Hand-over after the visit to the farm-machinery dealer group

They rent machines to spraying contractors and want to add a folding, battery-powered agricultural spraying drone to the fleet. Fields are often too wet or too steep for a tractor. They would take 1,000 a year.

What it has to do:
- Carry 20 L (20 kg) of spray liquid.
- Hover with a full tank for 0.13 h on one pack, drawing 6,000 W at most.
- Have full thrust of at least 1.5 times the take-off weight, for gusts.
- Spray up to 4 L/min in fine drops, and report in flight how much liquid is left.
- Fly set routes by itself, keep its height over the crop and see obstacles ahead.

Handling:
- Two people lift it: 35 kg at most with its pack and an empty tank.
- It travels across a pickup bed, folded no wider than 1.2 m. One person folds it in gloves, without tools.
- The pack is changed, and the tank taken out for rinsing, without tools.

The packs are fixed, since the group already owns a pool of them: 51.8 V, 20 Ah, 8 kg, body 190 x 125 x 259 mm. They have grooved flanks, blade contacts under an overhanging head, and a sprung latch of their own.

Conditions: pesticide and fertiliser mist, dust, sun, and a daily wash-down. Rental customers are not gentle. The workshops want to change a motor or an arm without sending the machine back.

Money: works cost of 2,600 euros without the pack. Above that, the rental sums do not work.

On our side: we machine and assemble light alloy, and buy in castings and mouldings. We have no qualified aluminium welder. Tooling money is tight, so a new tool needs a good reason.

**Design reasoning**

**What it costs to hover 51.5 kg**

I allow 31.5 kg for the machine with its pack. With 20 kg of liquid it takes off at 51.5 kg, or 505 N. The pack holds 51.8 x 20 = 1,036 Wh. Hovering for 0.13 h at 6,000 W uses 780 Wh, three quarters of it.

Four rotors lift 126 N each. Six or eight could survive a failed motor, but every extra rotor adds a motor, controller, arm and lock, and the cost aim rules that out. The propellers are 1,092 mm across and need about 1,280 W each at the shaft, 5,120 W in all. That leaves 15% of the 6,000 W for losses and electronics. At equal efficiency power rises as diameter falls, so 914 mm propellers would need 1,530 W each and cut the hover by a sixth. The large ones pass each other fore and aft with about 80 mm between their discs.

Hover takes 5.3 N m at 2,300 rpm, against the motor's 6.5 N m continuous rating. At 3,000 rpm thrust grows with speed squared to 213 N, for 9.1 N m against a 13 N m peak. A direct-drive outrunner does this without gears. Its stator, magnets and 6001 bearings are bought; we turn the base, bell and shaft.

**Arms that have to pass each other**

Each rotor sits 570 mm from its fold pivot, but the front and rear pivots are only 494 mm apart along the drone. Arms folding in one plane would collide. Arms folding straight down would hit the ground, since the pivots stand 379 and 466 mm high.

So the frame rises 10 degrees to the rear and the fold axes lean back, 6.5 degrees in front and 10.5 behind. The front arms fold down and back, the rear arms up and forward. At their closest the tubes' axes lie about 140 mm apart (466 - (379 - 494 tan 6.5°)). The motors are turned about their tubes by 5 and 8.5 degrees to bring them nearer upright. The paths of front and rear arms still cross, so the rear pair folds first.

The arms are bought carbon tubes, 40 x 36 mm. Full thrust bends one with 213 x 0.492 = 105 N m at the root sleeve, which is 49 MPa. The bore is needed for the hose and leads.

**A lock for gloved hands**

A threaded collar is cheap, but slow in gloves, and spray dries in its thread. I use a toggle: a cast lever pushes the arm root against a solid stop through a stud, and passes dead centre by 5 degrees. The stud has M4 x 0.7 at one end and M4 x 0.5 at the other, so one turn adjusts it by 0.2 mm. A plastic catch on the lever grips the tube as a second lock.

Full thrust puts 213 x 0.57 = 121 N m on the fold pin, or 3.4 kN on each of two plain composite bushes. The fork holds the 8 mm pin with 2.4 kN at each end, at the lower one 8.3 mm beyond the middle of the bush. That bends it with 20 N m, or about 400 MPa. It is therefore stainless 420, hardened to 48 HRC and ground.

**A frame without welds**

Sawn 6061 box beams, 30 x 50 x 4 mm, slide over the tongues of four corners. They are bonded with epoxy in a jig and then screwed. Full thrust bends a side beam with 213 x 0.54 = 115 N m at its hose hole, which is about 22 MPa.

The corners combine two slopes, a fork and a hollow passage for leads. Milling them from solid would waste most of the block, so they are investment cast in A356 and machined only at the fork, holes and threads. The slopes differ front to rear, so this needs four patterns. I spend tooling money here and save it at the tail, where one moulded shell serves as both top and bottom.

**A tank that is weighed and still held down**

A level switch alone only warns at the end, so the tank stands on three load cells. Bolting it down would spoil the reading. Two spring plungers on the side beams reach 12 mm over a sill in the tank, with a 2 mm gap above it, and touch nothing in normal flight.

I take a 3 g jolt as the load case. About 23 kg then pulls with 340 N on each plunger. At a 17 mm lever that is 115 MPa in the 8 mm pin.

The tank is rotation moulded in HDPE. Blow moulding is faster, but its tool is too dear for 1,000 a year.

**From sump to drops**

Two small pumps share one strainer and tee under the tank. Each feeds one side through its own flowmeter channel, so a blocked side shows up. Magnets drive the impellers through sealed cans, so no shaft seal meets the pesticide.

Nozzles need pressure and clog, so each arm has a spinning 70 mm disc. Flinging off 1.25 L/min at 15,000 rpm takes 0.0208 x 0.035² x 1,571 = 0.04 N m, exactly the atomizer motor's rating. Four discs so reach 5 L/min at most.

**Current, leads and hoses across the hinge**

Hover draws 116 A. Two copper busbars behind the rear beam split it between four arms and the nose. The speed controllers sit on the arms, beneath the propellers. The heavy current then crosses each fold in two conductors at 29 A, not in three phase leads at 44 A. Each case is die cast, finned and sealed with foam.

The 10 mm hose crosses the fold in an unclamped loop laid at 41 mm radius; the tube is bought for 27 mm.

The nose holds the flight controller, positioning, power module, camera and both radars.

**Building it and taking it apart**

The order is: frame, landing gear, clips and load cells, busbars, arms, tail shells, nose, tank with pumps, propellers, battery. Each arm arrives complete with controller, motor and atomizer, and is bonded into its root. To change an arm, the shop unplugs its leads and hose, and takes out the root's pivot pin and the lever's pivot screw. A motor unplugs outside the controller case.

The pack slides down two acetal rails onto a socket with floating contacts. To free the tank, the user removes the pack, pulls two hose plugs and two leads, and sets both plungers open.

**The brief, line by line**

- 20 L: to be tested; I estimate 22 L below the shoulder.
- 0.13 h within 6,000 W: to be tested. The sum comes out at the limit, without margin, so weight should come off: each kilogram frees about 150 W at the shafts.
- Thrust 1.5 times the weight: 4 x 213 / 505 = 1.7 by calculation; to be tested.
- 4 L/min: to be tested, together with drop size. The liquid takes 0.032 of each disc motor's 0.04 N m, air drag not counted; above 5 L/min the discs slow and drops coarsen.
- Liquid left: load cells fitted; accuracy to be tested.
- Routes, height and obstacles: sensors fitted; to be tested in flight.
- 35 kg: not yet shown. 31.5 kg is my allowance; the parts have to be summed and the machine weighed.
- 1.2 m folded: met, under 1 m over the parked blade tips.
- Pack without tools: met, the thumb of the lifting hand draws its latch. Folding in gloves and lifting out the tank need no tools, but are to be tested, the tank for its narrow way past the leg sockets.
- The group's packs: voltage and body size agree. Grooves, contacts and latch are drawn by assumption and must be measured on a pack; the group must also tell us whether it delivers the 260 A of full thrust.
- Mist, dust, sun and wash-down: to be tested. The mouldings need UV-stable grades, and the motors sealed bearings (6001-2RS).
- Rough handling: open; hard landings and knocks on the arms have to be calculated.
- Motor change in the workshop: met, with three plugs and eight screws, four of them the propeller's. Arm change: to be tested, since leads and plugs must be drawn through corner and beam.
- 2,600 euros: not costed, nor are the tools; both sums are due before any tool is ordered. Four rotors, cast corners, sawn beams, plain bushes and the shared tail mould serve it.

Not settled yet: losing one rotor loses the machine, which the group still has to judge. The flight controller must therefore hold it inside a fence, as far from people and roads as it can drift while falling; that distance has to be worked out. When the tank is lifted out, its guard plate passes the front leg sockets with an estimated clearance below 1 mm. That is too little for moulded sockets on bent legs, so the plate must be cut back there.

Two gaps have to be closed. The arms' feeds have no fuses. Each needs one at its busbar socket that carries the 65 A of full thrust, yet blows before a lead chafed at the fold catches fire; its rating has to be tested. Nothing senses an open tank plunger, so the user must look. A switch on each plunger must keep the motors from starting until its bolt is shot.

To the dealer group: no machine should be rented out until the fence, the arms' fuses and the plunger switches are in and proven. The model still lacks all three.

design.py (build123d, millimetres) builds the pieces and their assembly, and ends with product, the parts list, where each made piece names the folder of its shop programs. Its other words: bodies: what moves as one, the first standing still; joins: how the copies of a body hold; joints: a tree, each at 0 in the pose drawn; stops: copies that meet at the end of a range; loops: pins that close a linkage; cables: drawn only; order: each copy with the way it comes from, and how far; show: about six seconds of the product at work; bends: pressed aside as the other moves; yearly: how many are made in a year; spec: the ratings, loads, sizes and flows of such a product; drives: what moves each axis; tools: tool points with their payload; balances: it walks, flies, swims or balances. Part 1 of 5:

FILE: design.py
"""Folding four-rotor spraying drone, 20 L class. The nose points to -y."""

from collections import defaultdict
from contextlib import contextmanager
from functools import cache
from math import acos, atan2, cos, degrees, hypot, radians, sin, tan

from build123d import *


UP, DOWN = (0, 0, 1), (0, 0, -1)
PLUS_X, MINUS_X, PLUS_Y, MINUS_Y = (1, 0, 0), (-1, 0, 0), (0, 1, 0), (0, -1, 0)
BOTH = (1, -1)
CUT = Mode.SUBTRACT


def polar(radius, angle):
    return radius * cos(radians(angle)), radius * sin(radians(angle))


def four(x, y):
    return [(x, y), (-x, y), (-x, -y), (x, -y)]


# ---------------------------------------------------------------- axes
PIVOT_X, PIVOT_Y, FRONT_Z = 183, 247, 379  # fold pivots
FRONT_TILT, REAR_TILT, DECK_SLOPE = 6.5, 10.5, 10  # the fold axes lean back, the frame rises to the rear
ARM_L, ARM_ANGLE = 570, 37
FOLD, LEVER_SWING, PARKED = 123, [-21, 37], 30  # the blades are turned outward before an arm folds
TUBE_D, TUBE_BORE = 40, 36
DECK_HALF = PIVOT_Y / cos(radians(DECK_SLOPE))
DECK = Pos(0, 0, FRONT_Z + PIVOT_Y * tan(radians(DECK_SLOPE))) * Rot(DECK_SLOPE, 0, 0)
END = {  # on the line through two pivots, +y away from the tank
    "front": DECK * Pos(0, -DECK_HALF, 0) * Rot(-DECK_SLOPE - FRONT_TILT, 0, 0) * Rot(0, 0, 180),
    "rear": DECK * Pos(0, DECK_HALF, 0) * Rot(-DECK_SLOPE - REAR_TILT, 0, 0),
}
BEAM_RISE = {"front": DECK_SLOPE + FRONT_TILT, "rear": -DECK_SLOPE - REAR_TILT}  # of a side beam, seen from its corner
ARMS = {"front right": ("front", -1), "front left": ("front", 1), "rear left": ("rear", -1), "rear right": ("rear", 1)}

# ---------------------------------------------------------------- fasteners
PITCH, FINE = {3: 0.5, 4: 0.7, 5: 0.8, 6: 1}, 0.5
CLEAR = {2.9: 3.2, 3: 3.4, 3.5: 3.9, 4: 4.5, 5: 5.5}
PILOT = {2.9: 2.3, 3.5: 2.8}
HEADS = {"ISO4762": {3: (5.5, 3), 4: (7, 4), 5: (8.5, 5), 6: (10, 6)}, "ISO7380": {3: (5.7, 1.65), 4: (7.6, 2.2), 5: (9.5, 2.75)},
         "TAPPING": {2.9: (5.5, 2.4), 3.5: (6.6, 2.9)}}
JAM_NUT, COUNTERSINK, SUNK_HEAD = (7, 2), {4: 9.2, 5: 11.5}, 2.24
NUTS = {4: (7, 3.2, 5), 5: (8, 4.7, 6.2), 6: (10, 5.2, 7)}  # across flats, hexagon, overall
CLINCH = {3: (4.2, 6.3, 1.5), 5: (6.4, 8.7, 2)}  # self-clinching nuts: shank, body, height
LEVER_SCREW, BLADE_SCREW = (6, 30, 5, 9.5, (10, 4.5)), (8, 17, 6, 8, (13, 5.5))  # shoulder and its length, thread and its length, head
LEVER_NECK, LEVER_RELIEF, LEVER_SOCKET = (3.86, 2.4), 2, (3, 2.4)  # ISO 7379: neck and its length, relief under the head, socket and its depth

# ---------------------------------------------------------------- edges
BLEND, RIB_BLEND = 1.25, 0.6  # inside corners of mouldings, between walls and at the roots of ribs
SHUT_OFF = 5  # lean of the edges where a mould's halves close on each other
EDGE_BREAK = 0.3

# ---------------------------------------------------------------- frame
BEAM_W, BEAM_H, BEAM_WALL, BEAM_R = 30, 50, 4, 5
BEAM_X, CROSS_Y = 118, -28  # middles of a side beam and a cross beam
SHOULDER, COLLAR = 56, 2  # a side beam ends so far from the pivots; the corner stands so much proud of it
SIDE_HALF, CROSS_HALF = DECK_HALF - SHOULDER, BEAM_X - BEAM_W / 2 - COLLAR
TONGUE_W, TONGUE_H, PRONG = 21.6, 41.6, 9  # two prongs, bonded in the beam; cables and hoses pass between them
SIDE_TONGUE, CROSS_TONGUE = 68, 38
TOP_SCREWS, CROSS_SCREWS = (12, 58), (9, 29)  # from the beam's end
FORK_H, FORK_GAP, FORK_R, WALL_X, CHEEK_X = 60, 44.2, 22, -25, -21  # the wall behind the fork is the open stop
POST_X, POST_Y, THROAT = -46, 22, (-33, 9, 26)  # throat: from y, to y, height
PIVOT_D, PIVOT_HEAD, PIVOT_END, PIVOT_THREAD = 8, (13, 2), 26.5, 10
STOCK = 0.7  # on cast faces that are machined
CLIP_AT, CLIP_W, CLIP_BORE, CLIP_WALL, CLIP_MOUTH, CLIP_FOOT, CLIP_SCREWS = 146, 20, 41.4, 7, 41, 5, (-37, -51)  # long jaws, to hold an arm

# ---------------------------------------------------------------- arm root and toggle lock, x along the arm, y to the lever
ROOT_H, ROOT_BOSS_D, ROOT_BOSS_H, ROOT_TAIL = 40, 22, 42, 26
SLEEVE_D, SLEEVE_END, TUBE_START, TUBE_BOLT_AT, TUBE_BOLT_L, ROOT_BORE = 48, 78, 28, 64, 50, 40.1
ROOT_LIP = (27.4, -20.2, 3.4)  # the root is open on the inside of the fold, up to this round lip that hose and leads bend over
BUSH_D, BUSH_L, BUSH_FLANGE = 10, 6.5, (15, 1)
LEVER_PIVOT, LUG_PIN, CRANK, PAST_CENTRE = (-5, 43), (15, 43), 80, 5
EAR_R, EAR_H, STUD_SLOT, PIN_D, PIN_L, STUD_AF = 8, 22, 9, 8, 22, 6
LEVER_PIN = polar(CRANK, degrees(atan2(LUG_PIN[1] - LEVER_PIVOT[1], LUG_PIN[0] - LEVER_PIVOT[0])) - PAST_CENTRE)
STUD_RUN = Vector(*LEVER_PIVOT) + Vector(*LEVER_PIN) - Vector(*LUG_PIN)
STUD_L, STUD_THREAD = STUD_RUN.length + PIN_D, {1: 22, -1: 11}  # at the lever and at the root
JAM_SLEEVE = (4.3, 7, 8)  # brings the jam nut out of the lever's slot, where a spanner reaches it
LEVER_L, LEVER_H, GRIP_H, GRIP_IN, GRIP_OUT, LEVER_BACK = 168, 32, 14, -17, -9, 12
LEVER_REST = TUBE_D / 2 + 0.08 - LEVER_PIVOT[1]  # a pad that stops the lever on the tube
LEVER_INSIDE = [(-EAR_R, -EAR_R, EAR_R - 0.1), (10, -EAR_R, 20), (72, -14.5), (100, GRIP_IN), (104, LEVER_REST), (110, LEVER_REST), (114, GRIP_IN), (LEVER_L, GRIP_IN)]
CATCH_AT, CATCH_W, CATCH_WALL, CATCH_WRAP, CATCH_NOTCH = 156, 14, 3.5, 122, 0.6

# ---------------------------------------------------------------- motor, z from the tube's axis
MOUNT_ROLL = {"front": 5, "rear": 8.5}  # the motors are turned upright about their tubes, against the lean of the fold axes
SADDLE_L, SADDLE_WALL, SADDLE_TOP, SADDLE_GAP, CLAMP_X, CLAMP_Y, CLAMP_EAR, CLAMP_POST = 66, 3, 27, 0.5, 21, 28, 10.5, 11.4
CLAMP_SCREWS = four(CLAMP_X, CLAMP_Y)
KEY_X, KEY_D = -20, 6  # a peg in the tube keeps the motor upright
BASE_D, BASE_FLAT, BASE_TOP, POST_D, POST_TOP, VENT_R, VENT_D = 94, 82, 35, 40, 60, 42, 6
LEAD_POCKET, PHASE_D, PHASE_PITCH = (-27, 26, 29.5), 4, 9  # inner end, width and floor of the phase leads' way
BASE_VENTS = [polar(VENT_R, s * a) for s in BOTH for a in (6, 18, 30, 42, 66, 78, 90, 102, 114, 138, 150)]
BEARING = (12, 28, 8)  # 6001
LOWER_BEARING, UPPER_BEARING = 31, POST_TOP - BEARING[2]
STATOR_D, STATOR_Z, STATOR_H, WINDING, SLOTS, POLES = 85, 38, 26, 2, 36, 42
BELL_D, BELL_BORE, BELL_Z, RING_TOP, BELL_ROOF, BELL_TOP = 96, 93, 37, 64.5, 67, 71
BELL_WINDOWS, WINDOW_R, WINDOW_D = 8, 35.5, 17
SHAFT_END, SHAFT_FLANGE, SHAFT_HEAD, SHAFT_THREAD = LOWER_BEARING + 0.5, (38, 5), (16, 3), 12
SHAFT_WASHER = (5.3, 15, 2)  # DIN 7349 M5: bore, outside, thickness; it spans the shaft's end and carries the thrust
HUB_SCREWS, BELL_SCREWS = [polar(15, a) for a in (45, 135, 225, 315)], [(15, 0), (-15, 0)]
HUB_W, HUB_FOOT, HUB_PLATE, BLADE_AT, BLADE_T, WASHER_T, SPRING_GAP = 30, 8, 4, 38, 8, 0.5, 0.7
BLADE_SPRING = (16, 8.2, 0.4, 0.9)  # DIN 2093 C: outside, bore, thickness, free height; its 120 N in the gap hold a blade with 0.5 N m
HUB_H = HUB_FOOT + BLADE_T + 2 * WASHER_T + SPRING_GAP
PROP_D, NUT_POCKET = 1092, (15, HUB_H + HUB_PLATE - BLADE_SCREW[1])
BLADE = [(16, 29.8, 0.5, 8, 0), (40, 31, 0.48, 8, 7), (72, 54, 0.4, 7.5, 16), (115, 73, 0.35, 7, 16), (200, 69, 0.35, 6, 12.5),
         (320, 56, 0.35, 4.5, 9), (440, 39, 0.35, 3, 7), (492, 25, 0.33, 2.2, 6.5), (PROP_D / 2 - BLADE_AT, 11, 0.2, 1.4, 6)]  # station, chord, share ahead, thickness, pitch
BLADE_POSE = {"front": (6, 1), "rear": (2, 0)}  # turn of the hub and spread of the folded blades
ESC_AT, ESC_L, ESC_W, ESC_H, ESC_WALL, FIN_H, FINS, ESC_LID = -103, 102, 50.5, 19.5, 2, 2.5, 13, 1.5
ESC_GASKET, ESC_FOOT, ESC_SLOT = 2, 1.3, (30, 16, 7)  # the feet squeeze the foam to their own height
ESC_Z = SADDLE_TOP + ESC_LID + ESC_FOOT
ESC_BOARD, ESC_BACK, BOARD_T, VOLTS = (96, 44), 15, 1.6, 51.8  # the board's back lies so far above the case's rim
ESC_SCREWS, PEDESTAL = [(x, s * 18.5) for x in (44, -10) for s in BOTH], (29, 41, 25)  # pedestal over the bridge: length, width, middle
PAD_T, PAD_GAP = 1.25, 1  # the soft thermal pad, free and squeezed between board and pedestal
PHASE_SOCKET, PHASE_Z, POWER_HOLE = (13.5, 28, 9), 3.4, 3.75
ESC_PADS = {"power": (-9.5, 0), "signal": (-2, -2.3), "lamp": (5.2, -1.2), "atomizer": (1, -12), "phases": (43.5, 0)}  # on the board
ESC_LEADS = {"power": (-9.5, 0, 6), "signal": (-2, 2.3, 3), "lamp": (5.2, 1.2, 2), "atomizer": (2, 6, 2.5)}  # where they pass the gasket, and their diameter
LAMP_PADS = (2, -9)
TUBE_END, LAMP_L, LAMP_SPIGOT, HOSE_OUT, LAMP_SEAT, LAMP_BOARD = 35, 28, 9, 8, 18, 29
LAMP_BLEND = 1  # at the board's seat, and at the spigot's root, which the tube's chamfer clears
HOSE_D = 10
HOSE_BEND = 41  # radius of the loop in which a hose crosses its arm's fold

# ---------------------------------------------------------------- atomizer, z up its stalk
PAD = Pos(9, 0, -30) * Rot(0, -4, 0)  # under the motor; the stalk leans out
FOOT_D, FOOT_H, FOOT_SCREWS, NECK_D = 52, 8, four(14.5, 14.5), 22
KNUCKLE_Z, KNUCKLE_D, LEAF, LEAF_FLOOR, LEAF_REACH, SWING = -34, 24, 15, 5, 18, 96
KNUCKLE_SPRING, KNUCKLE_GAP = (15, 5.2, 0.6, 1.05), 0.75  # DIN 2093 disc spring, and its height under the bolt's head: 345 N hold the stalk with 1 N m
STOP_BORE, STOP_W, STOP_HALF, STOP_H = 11, 4.5, 40, 2.8  # a curved lug, and half its angle
STALK_D, STALK_CONE, STALK_L, STALK_FLANGE, STALK_PLATE, STALK_LEAD = 20, 68, 87, 3, 36.5, 48  # from the knuckle
STALK_SOCKET, SOCKET_OUT = 6, 14
HOUSING_D, HOUSING_H, HOUSING_FLOOR, HOUSING_RELIEF, HOUSING_BLEND, HOUSING_SCREWS = 38, 53, 3, 0.8, 1, four(14.7, 14.7)
VALVE_X, VALVE_BOSS, VALVE_TOP, VALVE_THREAD, VALVE_FLOOR = 29, 24, 0, (18, 1.5, 9), -51
SPOUT, FEED_D = ((11, 0, -57.6), (24, 0, -48.3)), 4  # outlet and inlet of the feed
SPINNER_D, SPINNER_H, SPINNER_SCREWS, DISC_SHAFT = 28, 30, [(0, 8), (0, -8)], 5
DISC_D, DISC_Z, DISC_RIBS = 70, -64, 24

# ---------------------------------------------------------------- landing gear
LEG_D, LEG_WALL, LEG_BEND, LEG_RAKE, LEG_SPLAY = 25, 2, 50, 36, 8.5
SOCKET_AT, SOCKET_D, SOCKET_L, SOCKET_STOP, SOCKET_WALL, SOCKET_CHEEK = 168, 33, 98, 18, 4, 17
SOCKET_SIDE_SCREWS, SOCKET_LUG, SOCKET_SLIT, SOCKET_CLAMPS = (146, 176), (22, 7), 4.4, (-77, -91)
SOCKET_DRAFT, SOCKET_TOP, SOCKET_BLEND = 0.6, 36, 1.5
PRONG_Z = (TONGUE_H - PRONG) / 2
FOOT_SLEEVE, FOOT_L, FEET_Y = 38, 44, (-228.5, 325)
SKID_X, SKID_Z, SKID_TOP, SKID_FOOT, REAR_KNEE = 166, 68, (-128, 216), (-188, 276), 440  # lengths
CROSSBAR_D, CROSSBARS, TEE_L, TEE_REACH, TEE_BOLT, TEE_H, TEE_GAP = 20, (-89, 174), 44, 62, 44, 17, 0.3

# ---------------------------------------------------------------- tank
CELL_H, CELL_BUTTON, CELL_BODY, CELL_SCREWS, CELL_BASE = 26, 6, 12, 17, 4  # load cells
SEAT_DEEP, SEAT_SLOPE = 9, 40  # two cones centre the tank on its side cells from 12 off
SIDE_CELL = {side: DECK * Pos(side * BEAM_X, -5, BEAM_H / 2) * Rot(0, 0, 90) for side in BOTH}
FRONT_CELL = END["front"] * Pos(0, CROSS_Y, BEAM_H / 2)
SIDE_BUTTON, FRONT_BUTTON = ((cell * Pos(0, 0, CELL_H - CELL_BUTTON)).position + (0, 0, CELL_BUTTON) for cell in (SIDE_CELL[1], FRONT_CELL))
LEDGE, FRONT_LEDGE = SIDE_BUTTON.Z - SEAT_DEEP, FRONT_BUTTON.Z
TANK_WALL, TANK_R, TANK_BLEND, TANK_TOP = 4, 9, 3, 676
NECK_Y, NECK, MOUTH = -80, (206, 185, 38), (164, 142, 20)
LUG_X, LUG_Z, LUG_OUT = (10.5, 28.5), (664, 669.5), 4.5
BAND_X, BAND_Z, BAND_OUT = 80, (659, 669), 1.5  # a rim round the neck's corners
TANK_UPPER = dict(inside=(0, -80, 550), front=[(0, LEDGE), (131, LEDGE), (143, 483), (143, 600), (104, 632), (0, 632)],
                  side=[(-228, LEDGE), (-228, 619), (-200, 632)], rear=[(68, LEDGE), (68, 612), (40, 632)],
                  plan=[(48, -228), (122, -211), (143, -176)], rear_plan=[(143, 40), (115, 68)], skew=[[(48, -228, 619), (122, -211, 594), (84, -186, 632)]])
TANK_LOWER = dict(inside=(0, -80, 350), front=[(0, 520), (95, 520), (95, 262), (40, 195), (0, 195)], side=[(-192, 520), (-192, 262), (-150, 195)],
                  rear=[(66, 470), (33, 290), (-12, 195)], plan=[(48, -192), (95, -172)], skew=[[(95, 36, 470), (65, 66, 470), (65, 33, 290)]])
TANK_FLANK = TANK_LOWER["front"][1][0]
TANK_STEP = dict(inside=(0, -180, 470), front=[(0, FRONT_LEDGE), (76, FRONT_LEDGE), (76, 490), (0, 490)], side=[(-226, 420), (-226, 490)], rear=[(-140, 420), (-140, 490)],
                 plan=[(48, -226), (76, -219)])
TANK_SUMP = dict(inside=(0, -80, 220), front=[(0, 158), (45, 158), (45, 300), (0, 300)], side=[(-196, 300), (-196, 188), (-112, 158)],
                 rear=[(-20, 158), (8, 240)], plan=[(29, -196), (45, -174)])
TANK_PANEL = dict(inside=(0, -240, 580), front=[(0, 700), (60, 700)], side=[(-220, 510), (-220, 700)], rear=[(-280, 510), (-280, 700)],
                  plan=[(30, -220), (42, -228)], skew=[[(0, -220, 510), (30, -220, 510), (0, -228, 497)]])
PLUNGER_Y, PLUNGER_H, PLUNGER_D, PLUNGER_STROKE = -78, 10, 8, 20  # the tank's latches, abreast of its centre of mass
PLUNGER_BODY, PLUNGER_FLANGE, PLUNGER_KNOB = (40, 16), (48, 5), (14, 20)  # length and width; length and thickness; length and diameter
PLUNGER_SCREWS, PLUNGER_PEGS, PLUNGER_PEG = [(0, s * 19) for s in BOTH], [(0, s * 9) for s in BOTH], (4, 3)
TANK_LATCH = {side: DECK * Pos(side * BEAM_X, PLUNGER_Y, BEAM_H / 2) * Rot(0, 0, 90 - 90 * side) for side in BOTH}
WAIST_DEEP, SILL_R, SILL_GAP = 15, 6, 2  # the plungers lie in the tank's waist, clear of its sill, so that the cells bear all its weight
SILL = (TANK_LATCH[1] * Pos(0, 0, PLUNGER_H)).position.Z - PLUNGER_D / 2 - SILL_GAP
LID, LID_WALL, LID_CROWN, LID_TOP, LID_RIM, LID_APRON, LID_TAB = (216, 194, 43), 2.5, 700, 699, 670, (33, 77, 661), (9, 31, 650)
LIP_Z, LIP_OUT = 660, 9  # the tabs flare, so that a gloved finger gets under them
LID_RIBS, VENT_Y, VENT_HOLE, FOAM_T, FOAM_SQUEEZE = (35, 48, 60), 52, 12, 5, 1.5

# ---------------------------------------------------------------- pumps, from the crossing of inlet and pump axis
PUMP_Y, PUMP_Z = -65, 109
PUMPS = Pos(0, PUMP_Y, PUMP_Z)
TEE_D, TEE_HALF, PUMP_AT, TEE_BOTTOM, TEE_TOP, FLARE, INLET_D, EYE_D, CHAMBER = 74, 24, 28, -21, 32, (58, 68), 16, 13, (30, 10)
TEE_SHOULDER, TEE_CONE, FUNNEL_D, GASKET_T, GASKET_SQUEEZE = 20, (25, 30), 40, 2, 0.4
STRAINER_THREAD, STRAINER_TOP, STRAINER_HEAD = (22, 1.5, 8), 16, (26, 8)
PORT, PORT_THREAD = (-20, -7), (9.7, 0.907, 7)  # G1/8
PUMP_FLANGE, PUMP_PILOT, PORT_DEEP, IMPELLER_D = 40, 11, 14, 28
PUMP_SCREWS, TEE_SCREWS = four(16, 16), [(19, 0), (-19, 0)]
CAN_FLANGE, CAN_BORE, CAN_D, CAN_DEEP, CAP_L, CAP_D, CAP_FLANGE = 4, 18.4, 20.4, 21, 31, 38.4, 3
CAP_LEAD, CAP_LEAD_AT = (5, 3, 2), 11  # the lead's grommet: hole, bore, wall
IMPELLER_Z, SPINDLE_D, SPINDLE_SEAT, PUMP_BUSH_D, THRUST = -2.5, 4, 6, 6, (8, 1.5)  # thrust: the bush's flange and the spindle's head
FLOAT_THREAD, FLOAT_NUT, FLOAT_SEAL, FLOAT_SQUEEZE = (10, 1.5, 14), (16, 5), (10, 20, 2), 0.4  # the level switch
OUTLET_Z, OUTLET_CONE = TEE_TOP + GASKET_T - GASKET_SQUEEZE, (38, 45)
COLLAR_EAR, COLLAR_Z, COLLAR_GAP = 43, 34, 0.5
OUTLET_X, COUPLING_Z, COUPLING_L, BRANCH_PITCH, RISER_X = 22, 40, 26, 15, 7  # the flowmeter's outlets, the couplings and Y plugs in them, and its lead sockets
BRANCH_Z = COUPLING_Z + COUPLING_L
HOOD = [(56, 0), (55, 16), (47, 30), (36, 39), (22, 44)]  # radius, height
HOOD_STRAIGHT, HOOD_WALL, HOOD_FLANGE, HOOD_MOUTH, HOOD_SCREWS = 40, 2.5, 64, 84, four(60, 30)
GUARD, GUARD_T, METER_Y, METER_SCREWS = (196, 252, 80), 3, 114, [(38, 114), (-38, 114)]

# ---------------------------------------------------------------- nose and tail
SEAM, SHELL_WALL, SHELL_R = 378, 2.5, 4.5
NOSE_SIDE = [(131, -240), (155, -345), (66, -378)]
NOSE_BACK = [(-231, SEAM), (-234, 474)]
NOSE_WING = dict(inside=(90, -300, 400), front=[(42, 470), (42, 340), (90, 340)], rear=NOSE_BACK, mirrored=False,
                 skew=[[(*NOSE_SIDE[0], SEAM), (*NOSE_SIDE[1], SEAM), (128, -240, 461)], [(*NOSE_SIDE[1], SEAM), (*NOSE_SIDE[2], SEAM), (66, -377, 396)],
                       [(154, -344, 396), (66, -377, 396), (70, -362, 422)], [(146, -335, 419), (70, -362, 422), (120, -262, 452)], [(135, -240, 456), (60, -240, 465), (60, -300, 464)],
                       [(60, -362, 424), (60, -290, 460), (42, -362, 408)]])
NOSE_SPINE = dict(inside=(0, -320, 400), front=[(0, 340), (90, 340)], rear=NOSE_BACK, side=[(-402, SEAM), (-401.6, 395), (-352, 435), (-262, 474), (-230, 474)],
                  skew=[[(52, -402, SEAM), (69, -372, SEAM), (51, -401.6, 396)], [(69, -372, SEAM), (72, -240, SEAM), (58, -240, 474)], [(62, -262, 466), (48, -262, 475), (53, -352, 436)]])
NOSE_CHANNEL = dict(inside=(0, -290, 490), side=[(-352, 434), (-232, 468)], rear=[(-200, 400), (-200, 520)], front=[(0, 520), (52, 520), (52, 490), (28, 440)], plan=[(0, -380), (10, -380)])
NOSE_POD = dict(inside=(115, -265, 430), front=[(96, 400), (104, 464), (124, 464), (127, 400), (96, 400)], side=[(-318, 430), (-276, 464)], rear=NOSE_BACK, mirrored=False)
NOSE_WALL = [tuple((END["front"] * Pos(x, CROSS_Y + BEAM_W / 2, z)).position) for x, z in ((0, 0), (9, 0), (0, 9))]  # against the front beam
NOSE_BOTTOM = dict(inside=(0, -300, 360), front=[(0, 420), (90, 420)], side=[(-230, 314), (-300, 314)], rear=[(-384, 300), (-386, 420)],
                   skew=[[(*NOSE_SIDE[0], SEAM), (*NOSE_SIDE[1], SEAM), (129, -240, 330)], [(*NOSE_SIDE[1], SEAM), (*NOSE_SIDE[2], SEAM), (66, -374, 320)],
                         [(154, -345, 331), (77, -372, 317), (135, -240, 331)], NOSE_WALL])
NOSE_KEEL = dict(inside=(0, -340, 350), front=[(0, 420), (90, 420)], side=[(-402, SEAM), (-401.8, 369), (-394, 301), (-300, 301), (-262, 330), (-258, 420)],
                 skew=[[(52, -402, SEAM), (69, -372, SEAM), (51, -395, 310)], [(69, -372, SEAM), (72, -240, SEAM), (67, -372, 317)], [(70, -372, 316), (47, -372, 301), (47, -300, 301)]])
RADAR_BAY = dict(inside=(0, -380, 320), front=[(47, 260), (44, 342), (0, 342)], rear=[(-346, 260), (-349, 342)], side=[(-440, 342), (-440, 260), (-346, 260)])
NOSE_NOTCH, NOSE_BOSS, NOSE_TABS, NOSE_SCREWS, ANTENNA = (98, -288, 343, 415), (118, -343), 43, (24, -12), (114, -256, 461.5)
BRACKET_T, BRACKET_Y, BRACKET_SCREWS = 2, -388, [(33, -366), (-33, -366)]
BRACKET_FACE, RADAR_SCREWS, RADAR_Z, LIGHT, LENS = [(42, 336), (42, 292), (34, 266)], [(32, 20), (-32, 20), (-28, -23), (28, -23)], 296, (29, 328, 14, 6), (20, 21, 324)
RADAR_FLANGE, RADAR_SEAT = 7, 5
CARRIER_SOCKETS = {"supply": (-74, -12), "pumps": (-74, 12), "payload": (74, 12), "side cell left": (-56, 0), "side cell right": (56, 0), "front cell": (74, -12),
                   "front left": (-36, 12), "front right": (36, 12), "rear left": (-36, -10), "rear right": (36, -10), "radar": (-16, -10), "height": (16, -10),
                   "camera": (0, 12), "battery": (0, -11), "light left": (-18, 12), "light right": (18, 12)}  # x and height on the carrier board
CAMERA, HEIGHT_RADAR_Y, KEEL_Z, BAY_HOLE_Y, DRAINS = (0, -377, 326), -322, 301, -356, [(32, -312), (-32, -312)]
LINK_ANTENNA, LINK_AT = (36, 16, 1), (-314, 358)  # stuck inside the nose's flanks
CARRIER, CARRIER_OFF, CARRIER_POSTS = (190, 64), 32.5, four(52, 15)
TAIL = dict(inside=(0, 20, 0), front=[(0, -30), (135, -30), (133, 27.5), (0, 27.5)], rear=[(-60, -30), (-60, 30)], side=[(70, 0), (68, 14), (40, 27.5)],
            skew=[[(134, 36, 0), (84, 70, 0), (83, 69, 27)]])
TAIL_MOUTH, TAIL_TAB, TAIL_BOSS, TAIL_LIP = -10.5, (43, 26), (62, 52), (29, 100, -19)  # the lip lies on the beam: from x, to x, to y
BUS, BUS_Z, BUS_SCREWS, BUS_PLUGS, BUS_BASE, BUS_BASE_SCREWS = (124, 9, 3), 6, 57, (-45, -28, 0, 28, 45), (156, 31, 10), 71
PLUG_PIN, PLUG_H, FUSE_H = 5.5, 18, 20  # XT90
TERMINAL, TERMINAL_D, LUG_SPACER, LUG_T, LUG_BARREL = (13, 8), 13, 5, 1.6, (8, 17, 7.6)  # the battery's leads are bolted on here; barrel: from, to, diameter
BATTERY, BATTERY_Y, BATTERY_TOP, SOCKET_H, SOCKET_SCREWS = (190, 125, 259), -108.5, 64, 20, 23
RAIL, RAIL_Y, RAIL_Z, RAIL_SCREWS, RAIL_WALL, RAIL_TIP = (16, 20, 150), -142, -53, (13, -13), 3, (10, 10, 20)  # tip: depth, width and length of the taper
LATCH_W, LATCH_TIP, LATCH_TRAVEL, LATCH_BAR = 40, -34, 11, (-62, -56)  # the pack's latch hooks under the rear beam
HOSE_IN_Y, LEAD_IN_Y, GROMMET_HOLE, CELL_LEAD, RISER_D = {"front": 45, "rear": 67}, {1: -42, -1: 5}, 14, 2, 4
LEAD_Y = CROSS_Y + BEAM_W / 2 + BUS_BASE[2] + BUS[2] + LUG_SPACER + LUG_BARREL[2] / 2
BATTERY_LEADS, DATA_LEAD, LEAD_SEAL = [(s * TERMINAL[0], LEAD_Y - 1.4) for s in BOTH], (0, -4), (56, 38, 2)


# ================================================================ features
def outline(points):
    """A face through (x, y) points; a third figure rounds that corner."""
    face = Face(Wire.make_polygon([p[:2] for p in points]))
    for x, y, *radius in points:
        if radius:
            face = face.fillet_2d(radius[0], [min(face.vertices(), key=lambda v: hypot(v.X - x, v.Y - y))])
    return face


def oblong(length, width, radius=0, x=0, y=0):
    return outline([(x + a, y + b, radius) if radius else (x + a, y + b) for a, b in four(length / 2, width / 2)])


def hexagon(across):
    return outline([polar(across / 2 / cos(radians(30)), 60 * k) for k in range(6)])


def prism(face, start, end, draft=0, on=Plane.XY):
    """The face drawn from start to end above the plane; it narrows by draft on the way."""
    face = face if face.normal_at().Z > 0 else -face
    rise = (0, 0, abs(end - start))
    solid = Solid.extrude_taper(face, rise, draft) if draft else Solid.extrude(face, rise)
    return on.location * Pos(0, 0, start) * (solid if solid.center().Z * (end - start) > 0 else solid.mirror(Plane.XY))


def turned(profile, on=Plane.XY, angle=360):
    """A (radius, height) profile turned about the plane's normal."""
    return on.location * Solid.revolve(Plane.XZ * outline(profile), angle, Axis.Z)


def slab(face, start, end, draft=0, on=Plane.XY, mode=Mode.ADD):
    add(prism(face, start, end, draft, on), mode=mode)


def lathe(profile, on=Plane.XY, mode=Mode.ADD):
    add(turned(profile, on), mode=mode)


def post(d, start, end, at=((0, 0),), draft=0, on=Plane.XY, mode=Mode.ADD):
    """Round bosses or holes; d holds at start."""
    far = d / 2 - abs(end - start) * tan(radians(draft))
    pin = turned([(0, start), (d / 2, start), (far, end), (0, end)])
    add([on.location * Pos(*p) * pin for p in at], mode=mode)


def faceted(inside, radius, wall=0, front=(), side=(), rear=(), plan=(), rear_plan=(), skew=(), mirrored=True):
    """A convex body with rounded edges, bounded by lines seen from the front (x, z), the side (y, z) and above (x, y), and by skew facets; with wall, the room in it."""
    facets = list(skew)
    for line, lift, sight in ((front, lambda a, b: (a, 0, b), PLUS_Y), (side, lambda a, b: (0, a, b), PLUS_X), (rear, lambda a, b: (0, a, b), PLUS_X),
                              (plan, lambda a, b: (a, b, 0), UP), (rear_plan, lambda a, b: (a, b, 0), UP)):
        facets += [(lift(*p), lift(*q), Vector(lift(*p)) + sight) for p, q in zip(line, line[1:])]
    core, seen = Solid.make_box(900, 900, 900, Plane(Vector(inside) - (450, 450, 450))), []
    for facet in facets:
        for hand in BOTH if mirrored else (1,):
            a, b, c = (Vector(hand * x, y, z) for x, y, z in facet)
            out = (b - a).cross(c - a).normalized()
            out = -out if out.dot(Vector(inside) - a) > 0 else out
            if all((out - other).length > 1e-6 for other in seen):
                seen.append(out)
                core = core.split(Plane(a - out * radius, z_dir=out), keep=Keep.BOTTOM)
    return core.offset_3d([], radius - wall, kind=Kind.ARC)


def inner_corners(solid):
    """The edges where two faces meet in a hollow."""
    sides = defaultdict(list)
    for face in solid.faces():
        for edge in face.edges():
            sides[edge].append(face.normal_at(edge @ 0.5))
    creases = {edge: normals[0] - normals[-1] for edge, normals in sides.items()}
    return [edge for edge, across in creases.items() if across.length > 0.05 and solid.is_inside(edge @ 0.5 + across.normalized() * 0.2)]


def spot(at, way=UP):
    """A place whose z points the given way."""
    return Plane(at, z_dir=way).location


def way_of(place, way=UP):
    return (place * Pos(way)).position - place.position


def hole(at, along, d, depth, **more):
    return dict(at=Vector(at), along=Vector(along), d=d, depth=depth, **more)


def tapped(at, along, size, deep, pitch=None):
    pitch = pitch or PITCH[size]
    return hole(at, along, round(size - pitch, 2), deep + 3 * pitch, tap=size, tap_depth=deep, pitch=pitch)


def reamed(at, along, size, depth, **more):
    return hole(at, along, round(size - 0.25, 1), depth, ream=size, **more)


def drill(holes):
    cutters = []
    for h in holes:
        r, depth = h.get("ream", h["d"]) / 2, h["depth"]
        mouth = [(h["tap"] / 2, 0), (h["tap"] / 2, h["tap_depth"]), (r, h["tap_depth"])] if "tap" in h else [(r, 0)]
        if "countersink" in h:
            mouth = [(h["countersink"] / 2, 0), (r, h["countersink"] / 2 - r)]
        cutters.append(turned([(0, 0), *mouth, (r, depth), (0, depth + 0.6 * r)], Plane(h["at"], z_dir=h["along"])))
    add(cutters, mode=CUT)


def drilled(blank, holes):
    with BuildPart() as piece:
        add(blank)
        drill(holes)
    return piece.part


def handed(shape, hand):
    return shape if hand > 0 else shape.mirror(Plane.YZ)


def handed_holes(holes, hand):
    return [{**h, **{key: Vector(hand * h[key].X, h[key].Y, h[key].Z) for key in ("at", "along")}} for h in holes]


# ================================================================ standard parts
@cache
def make_screw(name):
    kind, size = name.split()
    d, length = map(float, size.lstrip("M").split("x"))
    across, high = HEADS[kind][d] if kind != "ISO10642" else (SUNK_HEAD * d, 0)
    head = {"ISO4762": [(d / 2, 0), (across / 2, 0), (across / 2, 0.9 * high), (0.45 * across, high)],
            "ISO7380": [(d / 2, 0), (across / 2, 0), (across / 2, 0.15 * high), (0.39 * across, 0.7 * high), (0.25 * across, high)],
            "TAPPING": [(d / 2, 0), (across / 2, 0), (across / 2, 0.58 * high), (0.33 * across, high)],
            "ISO10642": [(d / 2, (d - across) / 2), (across / 2, 0)]}[kind]
    tip = (0.1 * d, 0.8 * d) if kind == "TAPPING" else (0.38 * d, 0.12 * d)
    with BuildPart() as screw:
        lathe([(0, -length), (tip[0], -length), (d / 2, tip[1] - length), *head, (0, high)])
        if kind == "TAPPING":
            for size in ((0.9 * d, 0.22 * d), (0.22 * d, 0.9 * d)):
                slab(oblong(*size), high / 2, high, mode=CUT)
        else:
            slab(hexagon(0.8 * d if kind == "ISO4762" else 0.62 * d), high - 0.4 * d, high, mode=CUT)
    return screw.part


@cache
def make_lock_nut(d):
    across, body, high = NUTS[d]
    with BuildPart() as nut:
        slab(hexagon(across), 0, body)
        lathe([(0, body), (0.47 * across, body), (0.4 * across, high), (0, high)])
        post(d, 0, high, mode=CUT)
    return nut.part


@cache
def make_thin_nut(d, across, high):
    with BuildPart() as nut:
        slab(hexagon(across), 0, high)
        post(d, 0, high, mode=CUT)
    return nut.part


@cache
def make_clinch_nut(d):
    shank, body, high = CLINCH[d]
    with BuildPart() as nut:
        lathe([(d / 2, -0.9), (shank / 2, -0.9), (shank / 2, 0), (body / 2, 0), (body / 2, high), (d / 2, high)])
    return nut.part


@cache
def make_blade_bolt():
    shoulder, length, d, threaded, (across, high) = BLADE_SCREW
    r, tip = shoulder / 2 - 0.01, -length - threaded
    with BuildPart() as screw:
        lathe([(0, tip), (d / 2 - 0.5, tip), (d / 2, tip + 0.5), (d / 2, -length), (r, -length), (r, 0), (across / 2, 0), (across / 2, high - 0.5), (across / 2 - 0.5, high), (0, high)])
        slab(hexagon(shoulder / 2), high / 2, high, mode=CUT)
    return screw.part


@cache
def make_lever_pivot():
    """The shoulder's end lies on z = 0."""
    d, length, thread_d, threaded, (head, high) = LEVER_SCREW
    down = (Align.CENTER, Align.CENTER, Align.MAX)
    with BuildPart() as screw:
        with Locations((0, 0, length + high)):
            Cylinder(head / 2, high, align=down)
        chamfer(screw.edges().group_by(Axis.Z)[-1], 0.04 * head)
        with BuildSketch(Plane.XY.offset(length + high)):
            RegularPolygon(LEVER_SOCKET[0] / 2, 6, major_radius=False)
        extrude(amount=-LEVER_SOCKET[1], mode=CUT)
        with Locations((0, 0, length)):
            Cylinder(0.47 * d, LEVER_RELIEF, align=down)
        with Locations((0, 0, length - LEVER_RELIEF)):
            Cylinder(d / 2, length - LEVER_RELIEF, align=down)
        chamfer(screw.edges().group_by(Axis.Z)[0], 0.03 * d)
        Cylinder(LEVER_NECK[0] / 2, LEVER_NECK[1], align=down)
        with Locations((0, 0, -LEVER_NECK[1])):
            Cylinder(thread_d / 2, threaded - LEVER_NECK[1], align=down)
        chamfer(screw.edges().group_by(Axis.Z)[0], 0.6 * PITCH[thread_d])
    return screw.part


@cache
def make_ring(bore, outside, high):
    with BuildPart() as ring:
        lathe([(bore / 2, 0), (outside / 2, 0), (outside / 2, high), (bore / 2, high)])
    return ring.part


@cache
def make_disc_spring(outside, bore, thick, high):
    """Drawn free."""
    with BuildPart() as spring:
        lathe([(outside / 2, 0), (outside / 2, thick), (bore / 2, high), (bore / 2, high - thick)])
    return spring.part


@cache
def make_o_ring(bore, cord):
    with BuildPart() as ring:
        Torus((bore + cord) / 2, cord / 2)
    return ring.part


@cache
def make_dowel(d, length):
    with BuildPart() as dowel:
        post(d, 0, length)
    return dowel.part


@cache
def make_bearing_ring(outer):
    bore, outside, wide = BEARING
    return make_ring(17.2, outside, wide) if outer else make_ring(bore, 17.1, wide)


@cache
def make_standoff(length):
    with BuildPart() as standoff:
        slab(hexagon(7), 0, length)
        post(4, -7, 0)
        post(4, length - 10, length, mode=CUT)
    return standoff.part


@cache
def make_grommet(hole_d, bore, panel):
    r, lip, barb = hole_d / 2, hole_d / 2 + 2, hole_d / 2 + 0.7
    with BuildPart() as grommet:
        lathe([(bore / 2, -1.5), (lip, -1.5), (lip, 0), (r, 0), (r, panel), (barb, panel), (r - 0.3, panel + 2), (bore / 2, panel + 2)])
    return grommet.part


# ================================================================ frame
def tongue_plane(end):
    """In a corner, z along its side beam."""
    run, rise = polar(1, BEAM_RISE[end])
    return Plane((BEAM_X - PIVOT_X, 0, 0), x_dir=PLUS_X, z_dir=(0, -run, rise))


CROSS_PLANE = Plane((CROSS_HALF - PIVOT_X, CROSS_Y, 0), x_dir=MINUS_Y, z_dir=MINUS_X)
PASSAGE_W, PASSAGE_H, PASSAGE_TOP = 22, TONGUE_H - 2 * PRONG, 26
EAR_AT = tuple((Rot(0, 0, ARM_ANGLE) * Pos(*LEVER_PIVOT)).position)[:2]


def fork_room():
    return prism(oblong(90, 90, x=WALL_X + 45, y=POST_Y - 45), STOCK - FORK_GAP / 2, FORK_GAP / 2 - STOCK)


def passage(end):
    """From the side beam to the nose or the tail: one wall follows the beam, the other is level."""
    s, beam = (1 if end == "front" else -1), tongue_plane(end)
    near, far = (beam.from_local_coords((0, -s * PASSAGE_H / 2, along)) for along in (-20, SHOULDER))
    level = (far.Y + s * (PASSAGE_TOP - s * far.Z) * tan(radians(BEAM_RISE[end])), s * PASSAGE_TOP)
    side = outline([(50, near.Z), (near.Y, near.Z), (far.Y, far.Z), level, (50, s * PASSAGE_TOP)])
    return prism(side, BEAM_X - PIVOT_X - PASSAGE_W / 2, BEAM_X - PIVOT_X + PASSAGE_W / 2, on=Plane.YZ)


def throat():
    return prism(oblong(THROAT[1] - THROAT[0], THROAT[2], 4, x=(THROAT[0] + THROAT[1]) / 2), BEAM_X - PIVOT_X + 5, 0, on=Plane.YZ)


@cache
def corner_casting(end):
    """The right-handed corner as cast, about its pivot: +x outward, +y away from the tank."""
    beam, half, high = tongue_plane(end), BEAM_W / 2 + COLLAR, FORK_H / 2
    inner, outer = CROSS_HALF - PIVOT_X, BEAM_X - PIVOT_X + half
    near, far = CROSS_Y + half, CROSS_Y - half
    top, bottom = (beam.from_local_coords((0, s * (BEAM_H / 2 + COLLAR), SHOULDER)) for s in BOTH)
    knee = (far, -high) if end == "front" else (far, high)
    shoulder = [(top.Y, top.Z), (bottom.Y, bottom.Z), knee] if end == "front" else [knee, (top.Y, top.Z), (bottom.Y, bottom.Z)]
    nose = Edge.make_three_point_arc(polar(FORK_R, -66), (FORK_R, 0), (0, POST_Y))
    with BuildPart() as corner:
        slab(outline([(near, -high), (near, high), *shoulder]), inner, outer, on=Plane.YZ)
        slab(Face(Wire([nose, *Wire.make_polygon([nose @ 1, (POST_X, POST_Y), (POST_X, near), (outer, near), (outer, far), nose @ 0], close=False).edges()])), -high, high)
        add(fork_room(), mode=CUT)
        post(2 * EAR_R, -EAR_H / 2, EAR_H / 2, [EAR_AT])
        slab(outline([(EAR_AT[0] - 7.5, POST_Y), (WALL_X, POST_Y), (EAR_AT[0] + 7.5, EAR_AT[1]), (EAR_AT[0] - 7.5, EAR_AT[1])]), -EAR_H / 2, EAR_H / 2)
        for plane, start, length in ((beam, SHOULDER, SIDE_TONGUE), (CROSS_PLANE, 0, CROSS_TONGUE)):
            slab(oblong(TONGUE_W, TONGUE_H, 2), start, start + length - 2, on=plane)
            slab(oblong(TONGUE_W, TONGUE_H, 2), start + length - 2, start + length, 25, on=plane)  # lead-in
            slab(oblong(BEAM_W, PASSAGE_H), start, start + length, on=plane, mode=CUT)
        add([passage(end), throat()], mode=CUT)  # the cables' way
        for s in BOTH:
            slab(outline([(-43, -34, 3), (-29, -28, 3), (-29, 17, 3), (-43, 17, 3)]), s * (THROAT[2] / 2 + 5), s * high, mode=CUT)
            slab(outline([(-25, -26, 2), (-13, -20, 2), (-13, 17, 2), (-25, 17, 2)]), s * (high - 2), s * high, mode=CUT)
    return corner.part


def corner_holes(end):
    beam = tongue_plane(end)
    holes = [reamed((0, 0, FORK_H / 2), DOWN, PIVOT_D, FORK_H + 2, countersink=COUNTERSINK[5]), reamed((*EAR_AT, EAR_H / 2), DOWN, LEVER_SCREW[0] + 0.02, EAR_H + 2)]
    for s, at in ((1, TOP_SCREWS[0]), (1, TOP_SCREWS[1]), (-1, TOP_SCREWS[1])):
        holes.append(tapped(beam.from_local_coords((0, s * TONGUE_H / 2, SHOULDER + at)), -s * beam.y_dir, 5, PRONG + 2))
    holes += [tapped(beam.from_local_coords((TONGUE_W / 2, -PRONG_Z, DECK_HALF - y)), MINUS_X, 5, 11) for y in SOCKET_SIDE_SCREWS]
    holes += [tapped(CROSS_PLANE.from_local_coords((0, s * TONGUE_H / 2, at)), (0, 0, -s), 5, PRONG + 2) for s in BOTH for at in CROSS_SCREWS]
    return holes


@cache
def make_corner(end, hand):
    with BuildPart() as corner:
        add(corner_casting(end))
        slab(oblong(60, 90, x=CHEEK_X + 30, y=POST_Y - 45), -FORK_GAP / 2, FORK_GAP / 2, mode=CUT)
        drill(corner_holes(end))
    return handed(corner.part, hand)


PIVOT_R, PIVOT_SEAT = PIVOT_D / 2 - 0.015, -FORK_H / 2
PIVOT_PIN = [(0, PIVOT_END), (PIVOT_R - 0.5, PIVOT_END), (PIVOT_R, PIVOT_END - 0.5), (PIVOT_R, PIVOT_SEAT), (PIVOT_HEAD[0] / 2, PIVOT_SEAT),
             (PIVOT_HEAD[0] / 2, PIVOT_SEAT - PIVOT_HEAD[1] + 0.7), (PIVOT_HEAD[0] / 2 - 0.7, PIVOT_SEAT - PIVOT_HEAD[1]), (0, PIVOT_SEAT - PIVOT_HEAD[1])]


def pivot_pin_hole():
    return tapped((0, 0, PIVOT_END), DOWN, 5, PIVOT_THREAD)


@cache
def make_pivot_pin():
    """Hardened and ground."""
    with BuildPart() as pin:
        lathe(PIVOT_PIN)
        drill([pivot_pin_hole()])
    return pin.part


def corner_place(arm):
    end, hand = ARMS[arm]
    return END[end] * Pos(hand * PIVOT_X, 0, 0)


CLIP_OUT, CLIP_ALONG = polar(CLIP_AT, ARM_ANGLE - FOLD)
CLIP_REACH = PIVOT_X + CLIP_OUT - BEAM_X - BEAM_W / 2  # from the beam's face to the folded tube's axis


def clip_place(arm):
    """On the folded tube's axis: +x outward, the foot toward -z."""
    end, hand = ARMS[arm]
    return corner_place(arm) * Pos(hand * CLIP_OUT, CLIP_ALONG, 0) * Rot(0, 0, 90 - 90 * hand) * Rot(180 * (end == "front"), 0, 0)


def rail_place(side):
    return END["rear"] * Pos(side * (BEAM_X - BEAM_W / 2), RAIL_Y, RAIL_Z) * Rot(0, 0, 90 + 90 * side)


def grommet_holes():
    """Two hoses and a lead enter a side beam from below, the load cell's lead from above."""
    return [hole((0, y, s * BEAM_H / 2), (0, 0, -s), GROMMET_HOLE, BEAM_WALL + 2) for s, y in [*LEAD_IN_Y.items(), *((-1, y) for y in HOSE_IN_Y.values())]]

def side_beam_holes():
    """In the right-hand beam."""
    own, through = (DECK * Pos(BEAM_X, 0, 0)).inverse(), BEAM_WALL + 2
    holes = []
    for s in BOTH:
        holes += [hole((0, s * (SIDE_HALF - at), BEAM_H / 2), DOWN, CLEAR[5], through) for at in TOP_SCREWS]
        holes += [hole((0, s * (SIDE_HALF - TOP_SCREWS[1]), -BEAM_H / 2), UP, CLEAR[5], through)]
        holes += [hole((BEAM_W / 2, s * y, -PRONG_Z), MINUS_X, CLEAR[5], through) for y in SOCKET_SIDE_SCREWS]
        holes += [tapped((own * SIDE_CELL[1] * Pos(s * CELL_SCREWS, 0, 0)).position, DOWN, 4, through)]
    holes += [tapped((own * clip_place(arm) * Pos(-CLIP_REACH, 0, z)).position, MINUS_X, 4, through) for arm in ("front right", "rear right") for z in CLIP_SCREWS]
    holes += [tapped((own * rail_place(1) * Pos(0, 0, z)).position, PLUS_X, 4, through) for z in RAIL_SCREWS]
    holes += [tapped((x, PLUNGER_Y + y, BEAM_H / 2), DOWN, 4, through) for x, y in PLUNGER_SCREWS]
    holes += [hole((x, PLUNGER_Y + y, BEAM_H / 2), DOWN, PLUNGER_PEG[0] + 0.3, through) for x, y in PLUNGER_PEGS]
    return holes + grommet_holes()


def box_section():
    return oblong(BEAM_W, BEAM_H, BEAM_R), oblong(BEAM_W - 2 * BEAM_WALL, BEAM_H - 2 * BEAM_WALL, BEAM_R - BEAM_WALL)


@cache
def make_side_beam(hand):
    outside, inside = box_section()
    with BuildPart() as beam:
        slab(outside, -SIDE_HALF, SIDE_HALF, on=Plane.XZ)
        slab(inside, -SIDE_HALF, SIDE_HALF, on=Plane.XZ, mode=CUT)
        drill(handed_holes(side_beam_holes(), hand))
    return beam.part


def cross_beam_holes(end):
    through, face, top = BEAM_WALL + 2, BEAM_W / 2, BEAM_H / 2
    holes = [hole((s * (CROSS_HALF - at), 0, t * top), (0, 0, -t), CLEAR[5], through) for s in BOTH for t in BOTH for at in CROSS_SCREWS]
    if end == "front":
        on_top, below, on_face = (CELL_SCREWS, NOSE_TABS), (), [*CARRIER_POSTS, NOSE_SCREWS, (-NOSE_SCREWS[0], NOSE_SCREWS[1])]
    else:
        on_top, below, on_face = (SOCKET_SCREWS, TAIL_TAB[0]), (TAIL_TAB[0],), [(BUS_BASE_SCREWS, 0), (-BUS_BASE_SCREWS, 0)]
    holes += [tapped((s * x, 0, t * top), (0, 0, -t), 4, through) for s in BOTH for t, xs in ((1, on_top), (-1, below)) for x in xs]
    return holes + [tapped((x, face, z), MINUS_Y, 4, through) for x, z in on_face]


@cache
def make_cross_beam(end):
    outside, inside = box_section()
    with BuildPart() as beam:
        slab(outside, -CROSS_HALF, CROSS_HALF, on=Plane.YZ)
        slab(inside, -CROSS_HALF, CROSS_HALF, on=Plane.YZ, mode=CUT)
        drill(cross_beam_holes(end))
    return beam.part


def jaw(bore, wall, start, end):
    """Part of a ring between two angles."""
    inner, outer, middle = bore / 2, bore / 2 + wall, (start + end) / 2
    arcs = [Edge.make_three_point_arc(polar(r, start), polar(r, middle), polar(r, end)) for r in (inner, outer)]
    return Face(Wire([*arcs, *(Edge.make_line(polar(inner, a), polar(outer, a)) for a in (start, end))]))


@cache
def arm_clip_moulding():
    """Of hard TPU, 74 Shore D: a folded arm snaps in, and takes about 40 N to pull out."""
    foot = CLIP_FOOT - CLIP_REACH
    with BuildSketch() as profile:
        add(jaw(CLIP_BORE, CLIP_WALL, CLIP_MOUTH, 360 - CLIP_MOUTH))
        add(outline([(-CLIP_REACH, -58), (foot, -58), (foot, -31), (-15, -21), (-22, -8), (-22.5, 7), (-CLIP_REACH, -19)]))
    with BuildPart() as clip:
        slab(profile.face(), -CLIP_W / 2, CLIP_W / 2, 0.5, on=Plane.XZ)
        slab(outline([(-51, -24, 1), (-21.5, -18, 0.5), (-27.5, -8), (-28, -3, 1), (-51, -20, 1)]), CLIP_W / 2, -CLIP_W / 2, 0.6, on=Plane.XZ, mode=CUT)
    return clip.part


def arm_clip_holes():
    return [hole((CLIP_FOOT - CLIP_REACH, 0, z), MINUS_X, CLEAR[4], CLIP_FOOT + 1) for z in CLIP_SCREWS]


@cache
def make_arm_clip():
    return drilled(arm_clip_moulding(), arm_clip_holes())


@cache
def make_load_cell():
    with BuildPart() as cell:
        slab(oblong(44, 20, 4), 0, CELL_BASE)
        post(20, 0, CELL_BODY)
        post(2 * CELL_BUTTON - 1, 0, CELL_H - CELL_BUTTON)
        with Locations((0, 0, CELL_H - CELL_BUTTON)):
            Sphere(CELL_BUTTON, rotation=(0, 90, 0))
        post(CLEAR[4], 0, CELL_BASE, [(CELL_SCREWS, 0), (-CELL_SCREWS, 0)], mode=CUT)
    return cell.part


PLUNGER_AXIS = Plane((-BEAM_W / 2, 0, PLUNGER_H), x_dir=PLUS_Y, z_dir=PLUS_X)  # in a latch: outward from the beam's inner face


@cache
def make_tank_latch():
    """A flanged indexing plunger. Its spring shoots the bolt; pulled and given a quarter turn, the knob rests open. The inside is left out"""
    length, wide = PLUNGER_BODY
    r, deep, top = PLUNGER_PEG[0] / 2, PLUNGER_PEG[1], wide / 2
    with BuildPart() as latch:
        slab(oblong(BEAM_W - 2 * BEAM_R, PLUNGER_FLANGE[0], 4), 0, PLUNGER_FLANGE[1])
        slab(outline([(-top, -PLUNGER_H), (top, -PLUNGER_H), (top, top, 4), (-top, top, 4)]), 0, length, on=PLUNGER_AXIS)
        for x, y in PLUNGER_PEGS:
            lathe([(0, 0), (r, 0), (r, 0.6 - deep), (r - 0.6, -deep), (0, -deep)], on=Plane((x, y, 0)))
        post(PLUNGER_D, 0, length, on=PLUNGER_AXIS, mode=CUT)
        post(CLEAR[4], 0, PLUNGER_FLANGE[1], PLUNGER_SCREWS, mode=CUT)
    return latch.part


@cache
def make_tank_latch_bolt():
    """Shot: its knob lies against the latch's body."""
    r, seat, end, rim = PLUNGER_D / 2 - 0.03, PLUNGER_BODY[0], PLUNGER_BODY[0] + PLUNGER_KNOB[0], PLUNGER_KNOB[1] / 2
    with BuildPart() as bolt:
        lathe([(0, -PLUNGER_STROKE), (r, -PLUNGER_STROKE, 1), (r, seat), (0, seat)], on=PLUNGER_AXIS)
        lathe([(0, seat), (rim - 4, seat), (rim - 4, end - 6, 2), (rim, end - 4, 1), (rim, end, 2), (0, end)], on=PLUNGER_AXIS)
    return bolt.part


def rail_outline(inset=0):
    """Seen from the battery: the top tapers, to catch the pack's groove."""
    wide, top, (_, tip, taper) = RAIL[1] / 2 - inset, RAIL[2] / 2 - inset, RAIL_TIP
    half = [(wide, -top), (wide, RAIL[2] / 2 - taper), (tip / 2 - 0.8 * inset, top)]
    return outline(half + [(-y, z) for y, z in reversed(half)])


@cache
def make_battery_rail():
    """A ribbed channel, its back on the side beam."""
    deep, wide, length = RAIL
    with BuildPart() as rail:
        slab(rail_outline(), 0, deep, 0.6, on=Plane.YZ)
        slab(rail_outline(RAIL_WALL), deep, RAIL_WALL, 1, on=Plane.YZ, mode=CUT)
        for z in (-50, -25, 0, 25, 50):
            slab(oblong(wide - RAIL_WALL, 2.4, y=z), 0, deep - 3, 1, on=Plane.YZ)
        fillet([edge for edge in inner_corners(rail.part) if edge.center().X < deep - 4], RAIL_WALL / 2)
        slab(outline([(deep, length / 2 - RAIL_TIP[2]), (deep, length / 2), (RAIL_TIP[0], length / 2)]), -wide, wide, on=Plane.XZ, mode=CUT)
        post(CLEAR[4], 0, RAIL_WALL, [(0, z) for z in RAIL_SCREWS], on=Plane.YZ, mode=CUT)
    return rail.part


# ================================================================ landing gear
LEG_WAY = Vector(sin(radians(LEG_SPLAY)), *polar(cos(radians(LEG_SPLAY)), LEG_RAKE - 90))  # down a leg, seen from its beam
SOCKET_TILT = Plane((0, 0, 0), x_dir=Vector(PLUS_X) - LEG_WAY * LEG_WAY.X, z_dir=-LEG_WAY).location
SOCKET_BEAM = Plane(SOCKET_TILT.inverse())  # in a socket: the beam's underside, +y toward the corner


def socket_place(end, hand):
    beam = DECK * Rot(0, 0, 180 * (end == "front")) * Pos(hand * BEAM_X, SOCKET_AT, -BEAM_H / 2)
    across = Plane(SOCKET_TILT).x_dir
    return beam * Plane((0, 0, 0), x_dir=(across.X, hand * across.Y, hand * across.Z), z_dir=(-hand * LEG_WAY.X, -LEG_WAY.Y, -LEG_WAY.Z)).location


def socket_seat(grow=0, corner=0):
    """The beam's corner, which the socket's flange and cheek embrace, and all above the cheek."""
    side = BEAM_W / 2 + grow
    return prism(outline([(-200, -grow), (side, -grow, *([corner] if corner else [])), (side, SOCKET_CHEEK), (200, SOCKET_CHEEK), (200, 200), (-200, 200)]), -200, 200, on=Plane(SOCKET_BEAM.location * Plane.XZ.location))


def lug_face(z):
    """Half the thickness of the socket's drafted clamping lug."""
    return SOCKET_LUG[1] - (30 - z) * tan(radians(SOCKET_DRAFT))


def socket_slit():
    """Between the two ribs; at the mouth it parts the socket's wall as well."""
    def blade(wide, start, low, high):
        return prism(oblong(wide, high - low, SOCKET_BLEND, y=(low + high) / 2), 60, start, 0.6, on=Plane.YZ)

    outside, low, parted = SOCKET_D / 2 - 0.2, -SOCKET_L - 30, -SOCKET_L + 32
    groove = blade(SOCKET_SLIT + 2, outside, parted - 4, 60)
    groove = groove.fillet(BLEND, groove.faces().sort_by(Axis.X)[0].edges())
    return (groove - socket_seat(SOCKET_WALL)) + blade(SOCKET_SLIT, 11.5, low, parted)


def socket_hollow():
    """Above the ledge that the leg stops on."""
    return turned([(0, 2 - SOCKET_STOP), (LEG_D / 2 + 0.6, 2 - SOCKET_STOP, BLEND), (LEG_D / 2 + 1, 15), (0, 15)])


@cache
def leg_socket_moulding():
    lug_x, lug_y = SOCKET_LUG
    with BuildPart() as socket:
        slab(outline([(-16, -37, 5), (30, -37), (30, 19), (-21.5, 19, 5)]), 45, -25, 1)  # narrower where the tank's guard plate passes on its way out
        add(socket_seat(SOCKET_WALL), mode=Mode.INTERSECT)
        post(SOCKET_D + 1.4, 20, -SOCKET_L, draft=0.6)
        slab(oblong(16, 2 * lug_y, 2, x=lug_x - 1.5), 30, -SOCKET_L, SOCKET_DRAFT)
        add(socket_seat(corner=SOCKET_WALL / 2), mode=CUT)
        fillet(ShapeList(inner_corners(socket.part)).sort_by(Axis.X)[:-2], SOCKET_BLEND)  # but for the two that screw heads lie against
        add(socket_slit(), mode=CUT)
        post(LEG_D - 0.3, -SOCKET_L, -SOCKET_STOP - 2, draft=SOCKET_DRAFT, mode=CUT)
        post(LEG_D - 2.2, -SOCKET_STOP - 2, 2 - SOCKET_STOP, mode=CUT)
        add(socket_hollow(), mode=CUT)
        split(bisect_by=Plane.XY.offset(SOCKET_TOP), keep=Keep.BOTTOM)
    return socket.part


def leg_socket_holes():
    at = SOCKET_BEAM.from_local_coords
    holes = [hole(at((BEAM_W / 2 + SOCKET_WALL, y - SOCKET_AT, BEAM_H / 2 - PRONG_Z)), -SOCKET_BEAM.x_dir, CLEAR[5], SOCKET_WALL + 1) for y in SOCKET_SIDE_SCREWS]
    holes += [hole(at((0, SIDE_HALF - TOP_SCREWS[1] - SOCKET_AT, -SOCKET_WALL)), SOCKET_BEAM.z_dir, CLEAR[5], SOCKET_WALL + 1)]
    holes += [hole((SOCKET_LUG[0], -7, z), PLUS_Y, CLEAR[4], 14) for z in SOCKET_CLAMPS]
    return holes + [hole((0, 0, -SOCKET_L), UP, LEG_D, SOCKET_L - SOCKET_STOP, countersink=LEG_D + 1.5)]


@cache
def make_leg_socket(hand):
    return handed(drilled(leg_socket_moulding(), leg_socket_holes()), hand)


def leg_path(side):
    """The corners of a leg's centre line, from the front socket round to the rear one."""
    front, rear = socket_place("front", -1), socket_place("rear", 1)
    low = FOOT_SLEEVE / 2
    toe = front * Pos(0, 0, (low - front.position.Z) / way_of(front).Z)
    x = toe.position.X
    points = [(front * Pos(0, 0, -SOCKET_STOP)).position, toe.position, (x, SKID_FOOT[0], low), (SKID_X, SKID_TOP[0], SKID_Z), (SKID_X, SKID_TOP[1], SKID_Z),
              (x, SKID_FOOT[1], low), (x, REAR_KNEE, low), (rear * Pos(0, 0, -SOCKET_L - 40)).position, (rear * Pos(0, 0, -SOCKET_STOP)).position]
    return [Vector(side * a, b, c) for a, b, c in points]


def leg_holes(side):
    return [hole((side * SKID_X, y, SKID_Z + LEG_D / 2), DOWN, CLEAR[4], LEG_D + 1) for y in CROSSBARS]


@cache
def make_leg(side):
    points = leg_path(side)
    edges, start = [], points[0]
    for before, corner, after in zip(points, points[1:], points[2:]):
        a, b = (corner - before).normalized(), (after - corner).normalized()
        reach = LEG_BEND * tan(radians(a.get_angle(b)) / 2)
        edges += [Edge.make_line(start, corner - a * reach), Edge.make_tangent_arc(corner - a * reach, a, start := corner + b * reach)]
    path = Wire([*edges, Edge.make_line(start, points[-1])])
    with BuildPart() as leg:
        with BuildSketch(Plane(points[0], z_dir=points[1] - points[0])):
            Circle(LEG_D / 2)
            Circle(LEG_D / 2 - LEG_WALL, mode=CUT)
        sweep(path=path)
        drill(leg_holes(side))
    return leg.part


CROSSBAR_HALF = SKID_X - LEG_D / 2 - 1.5
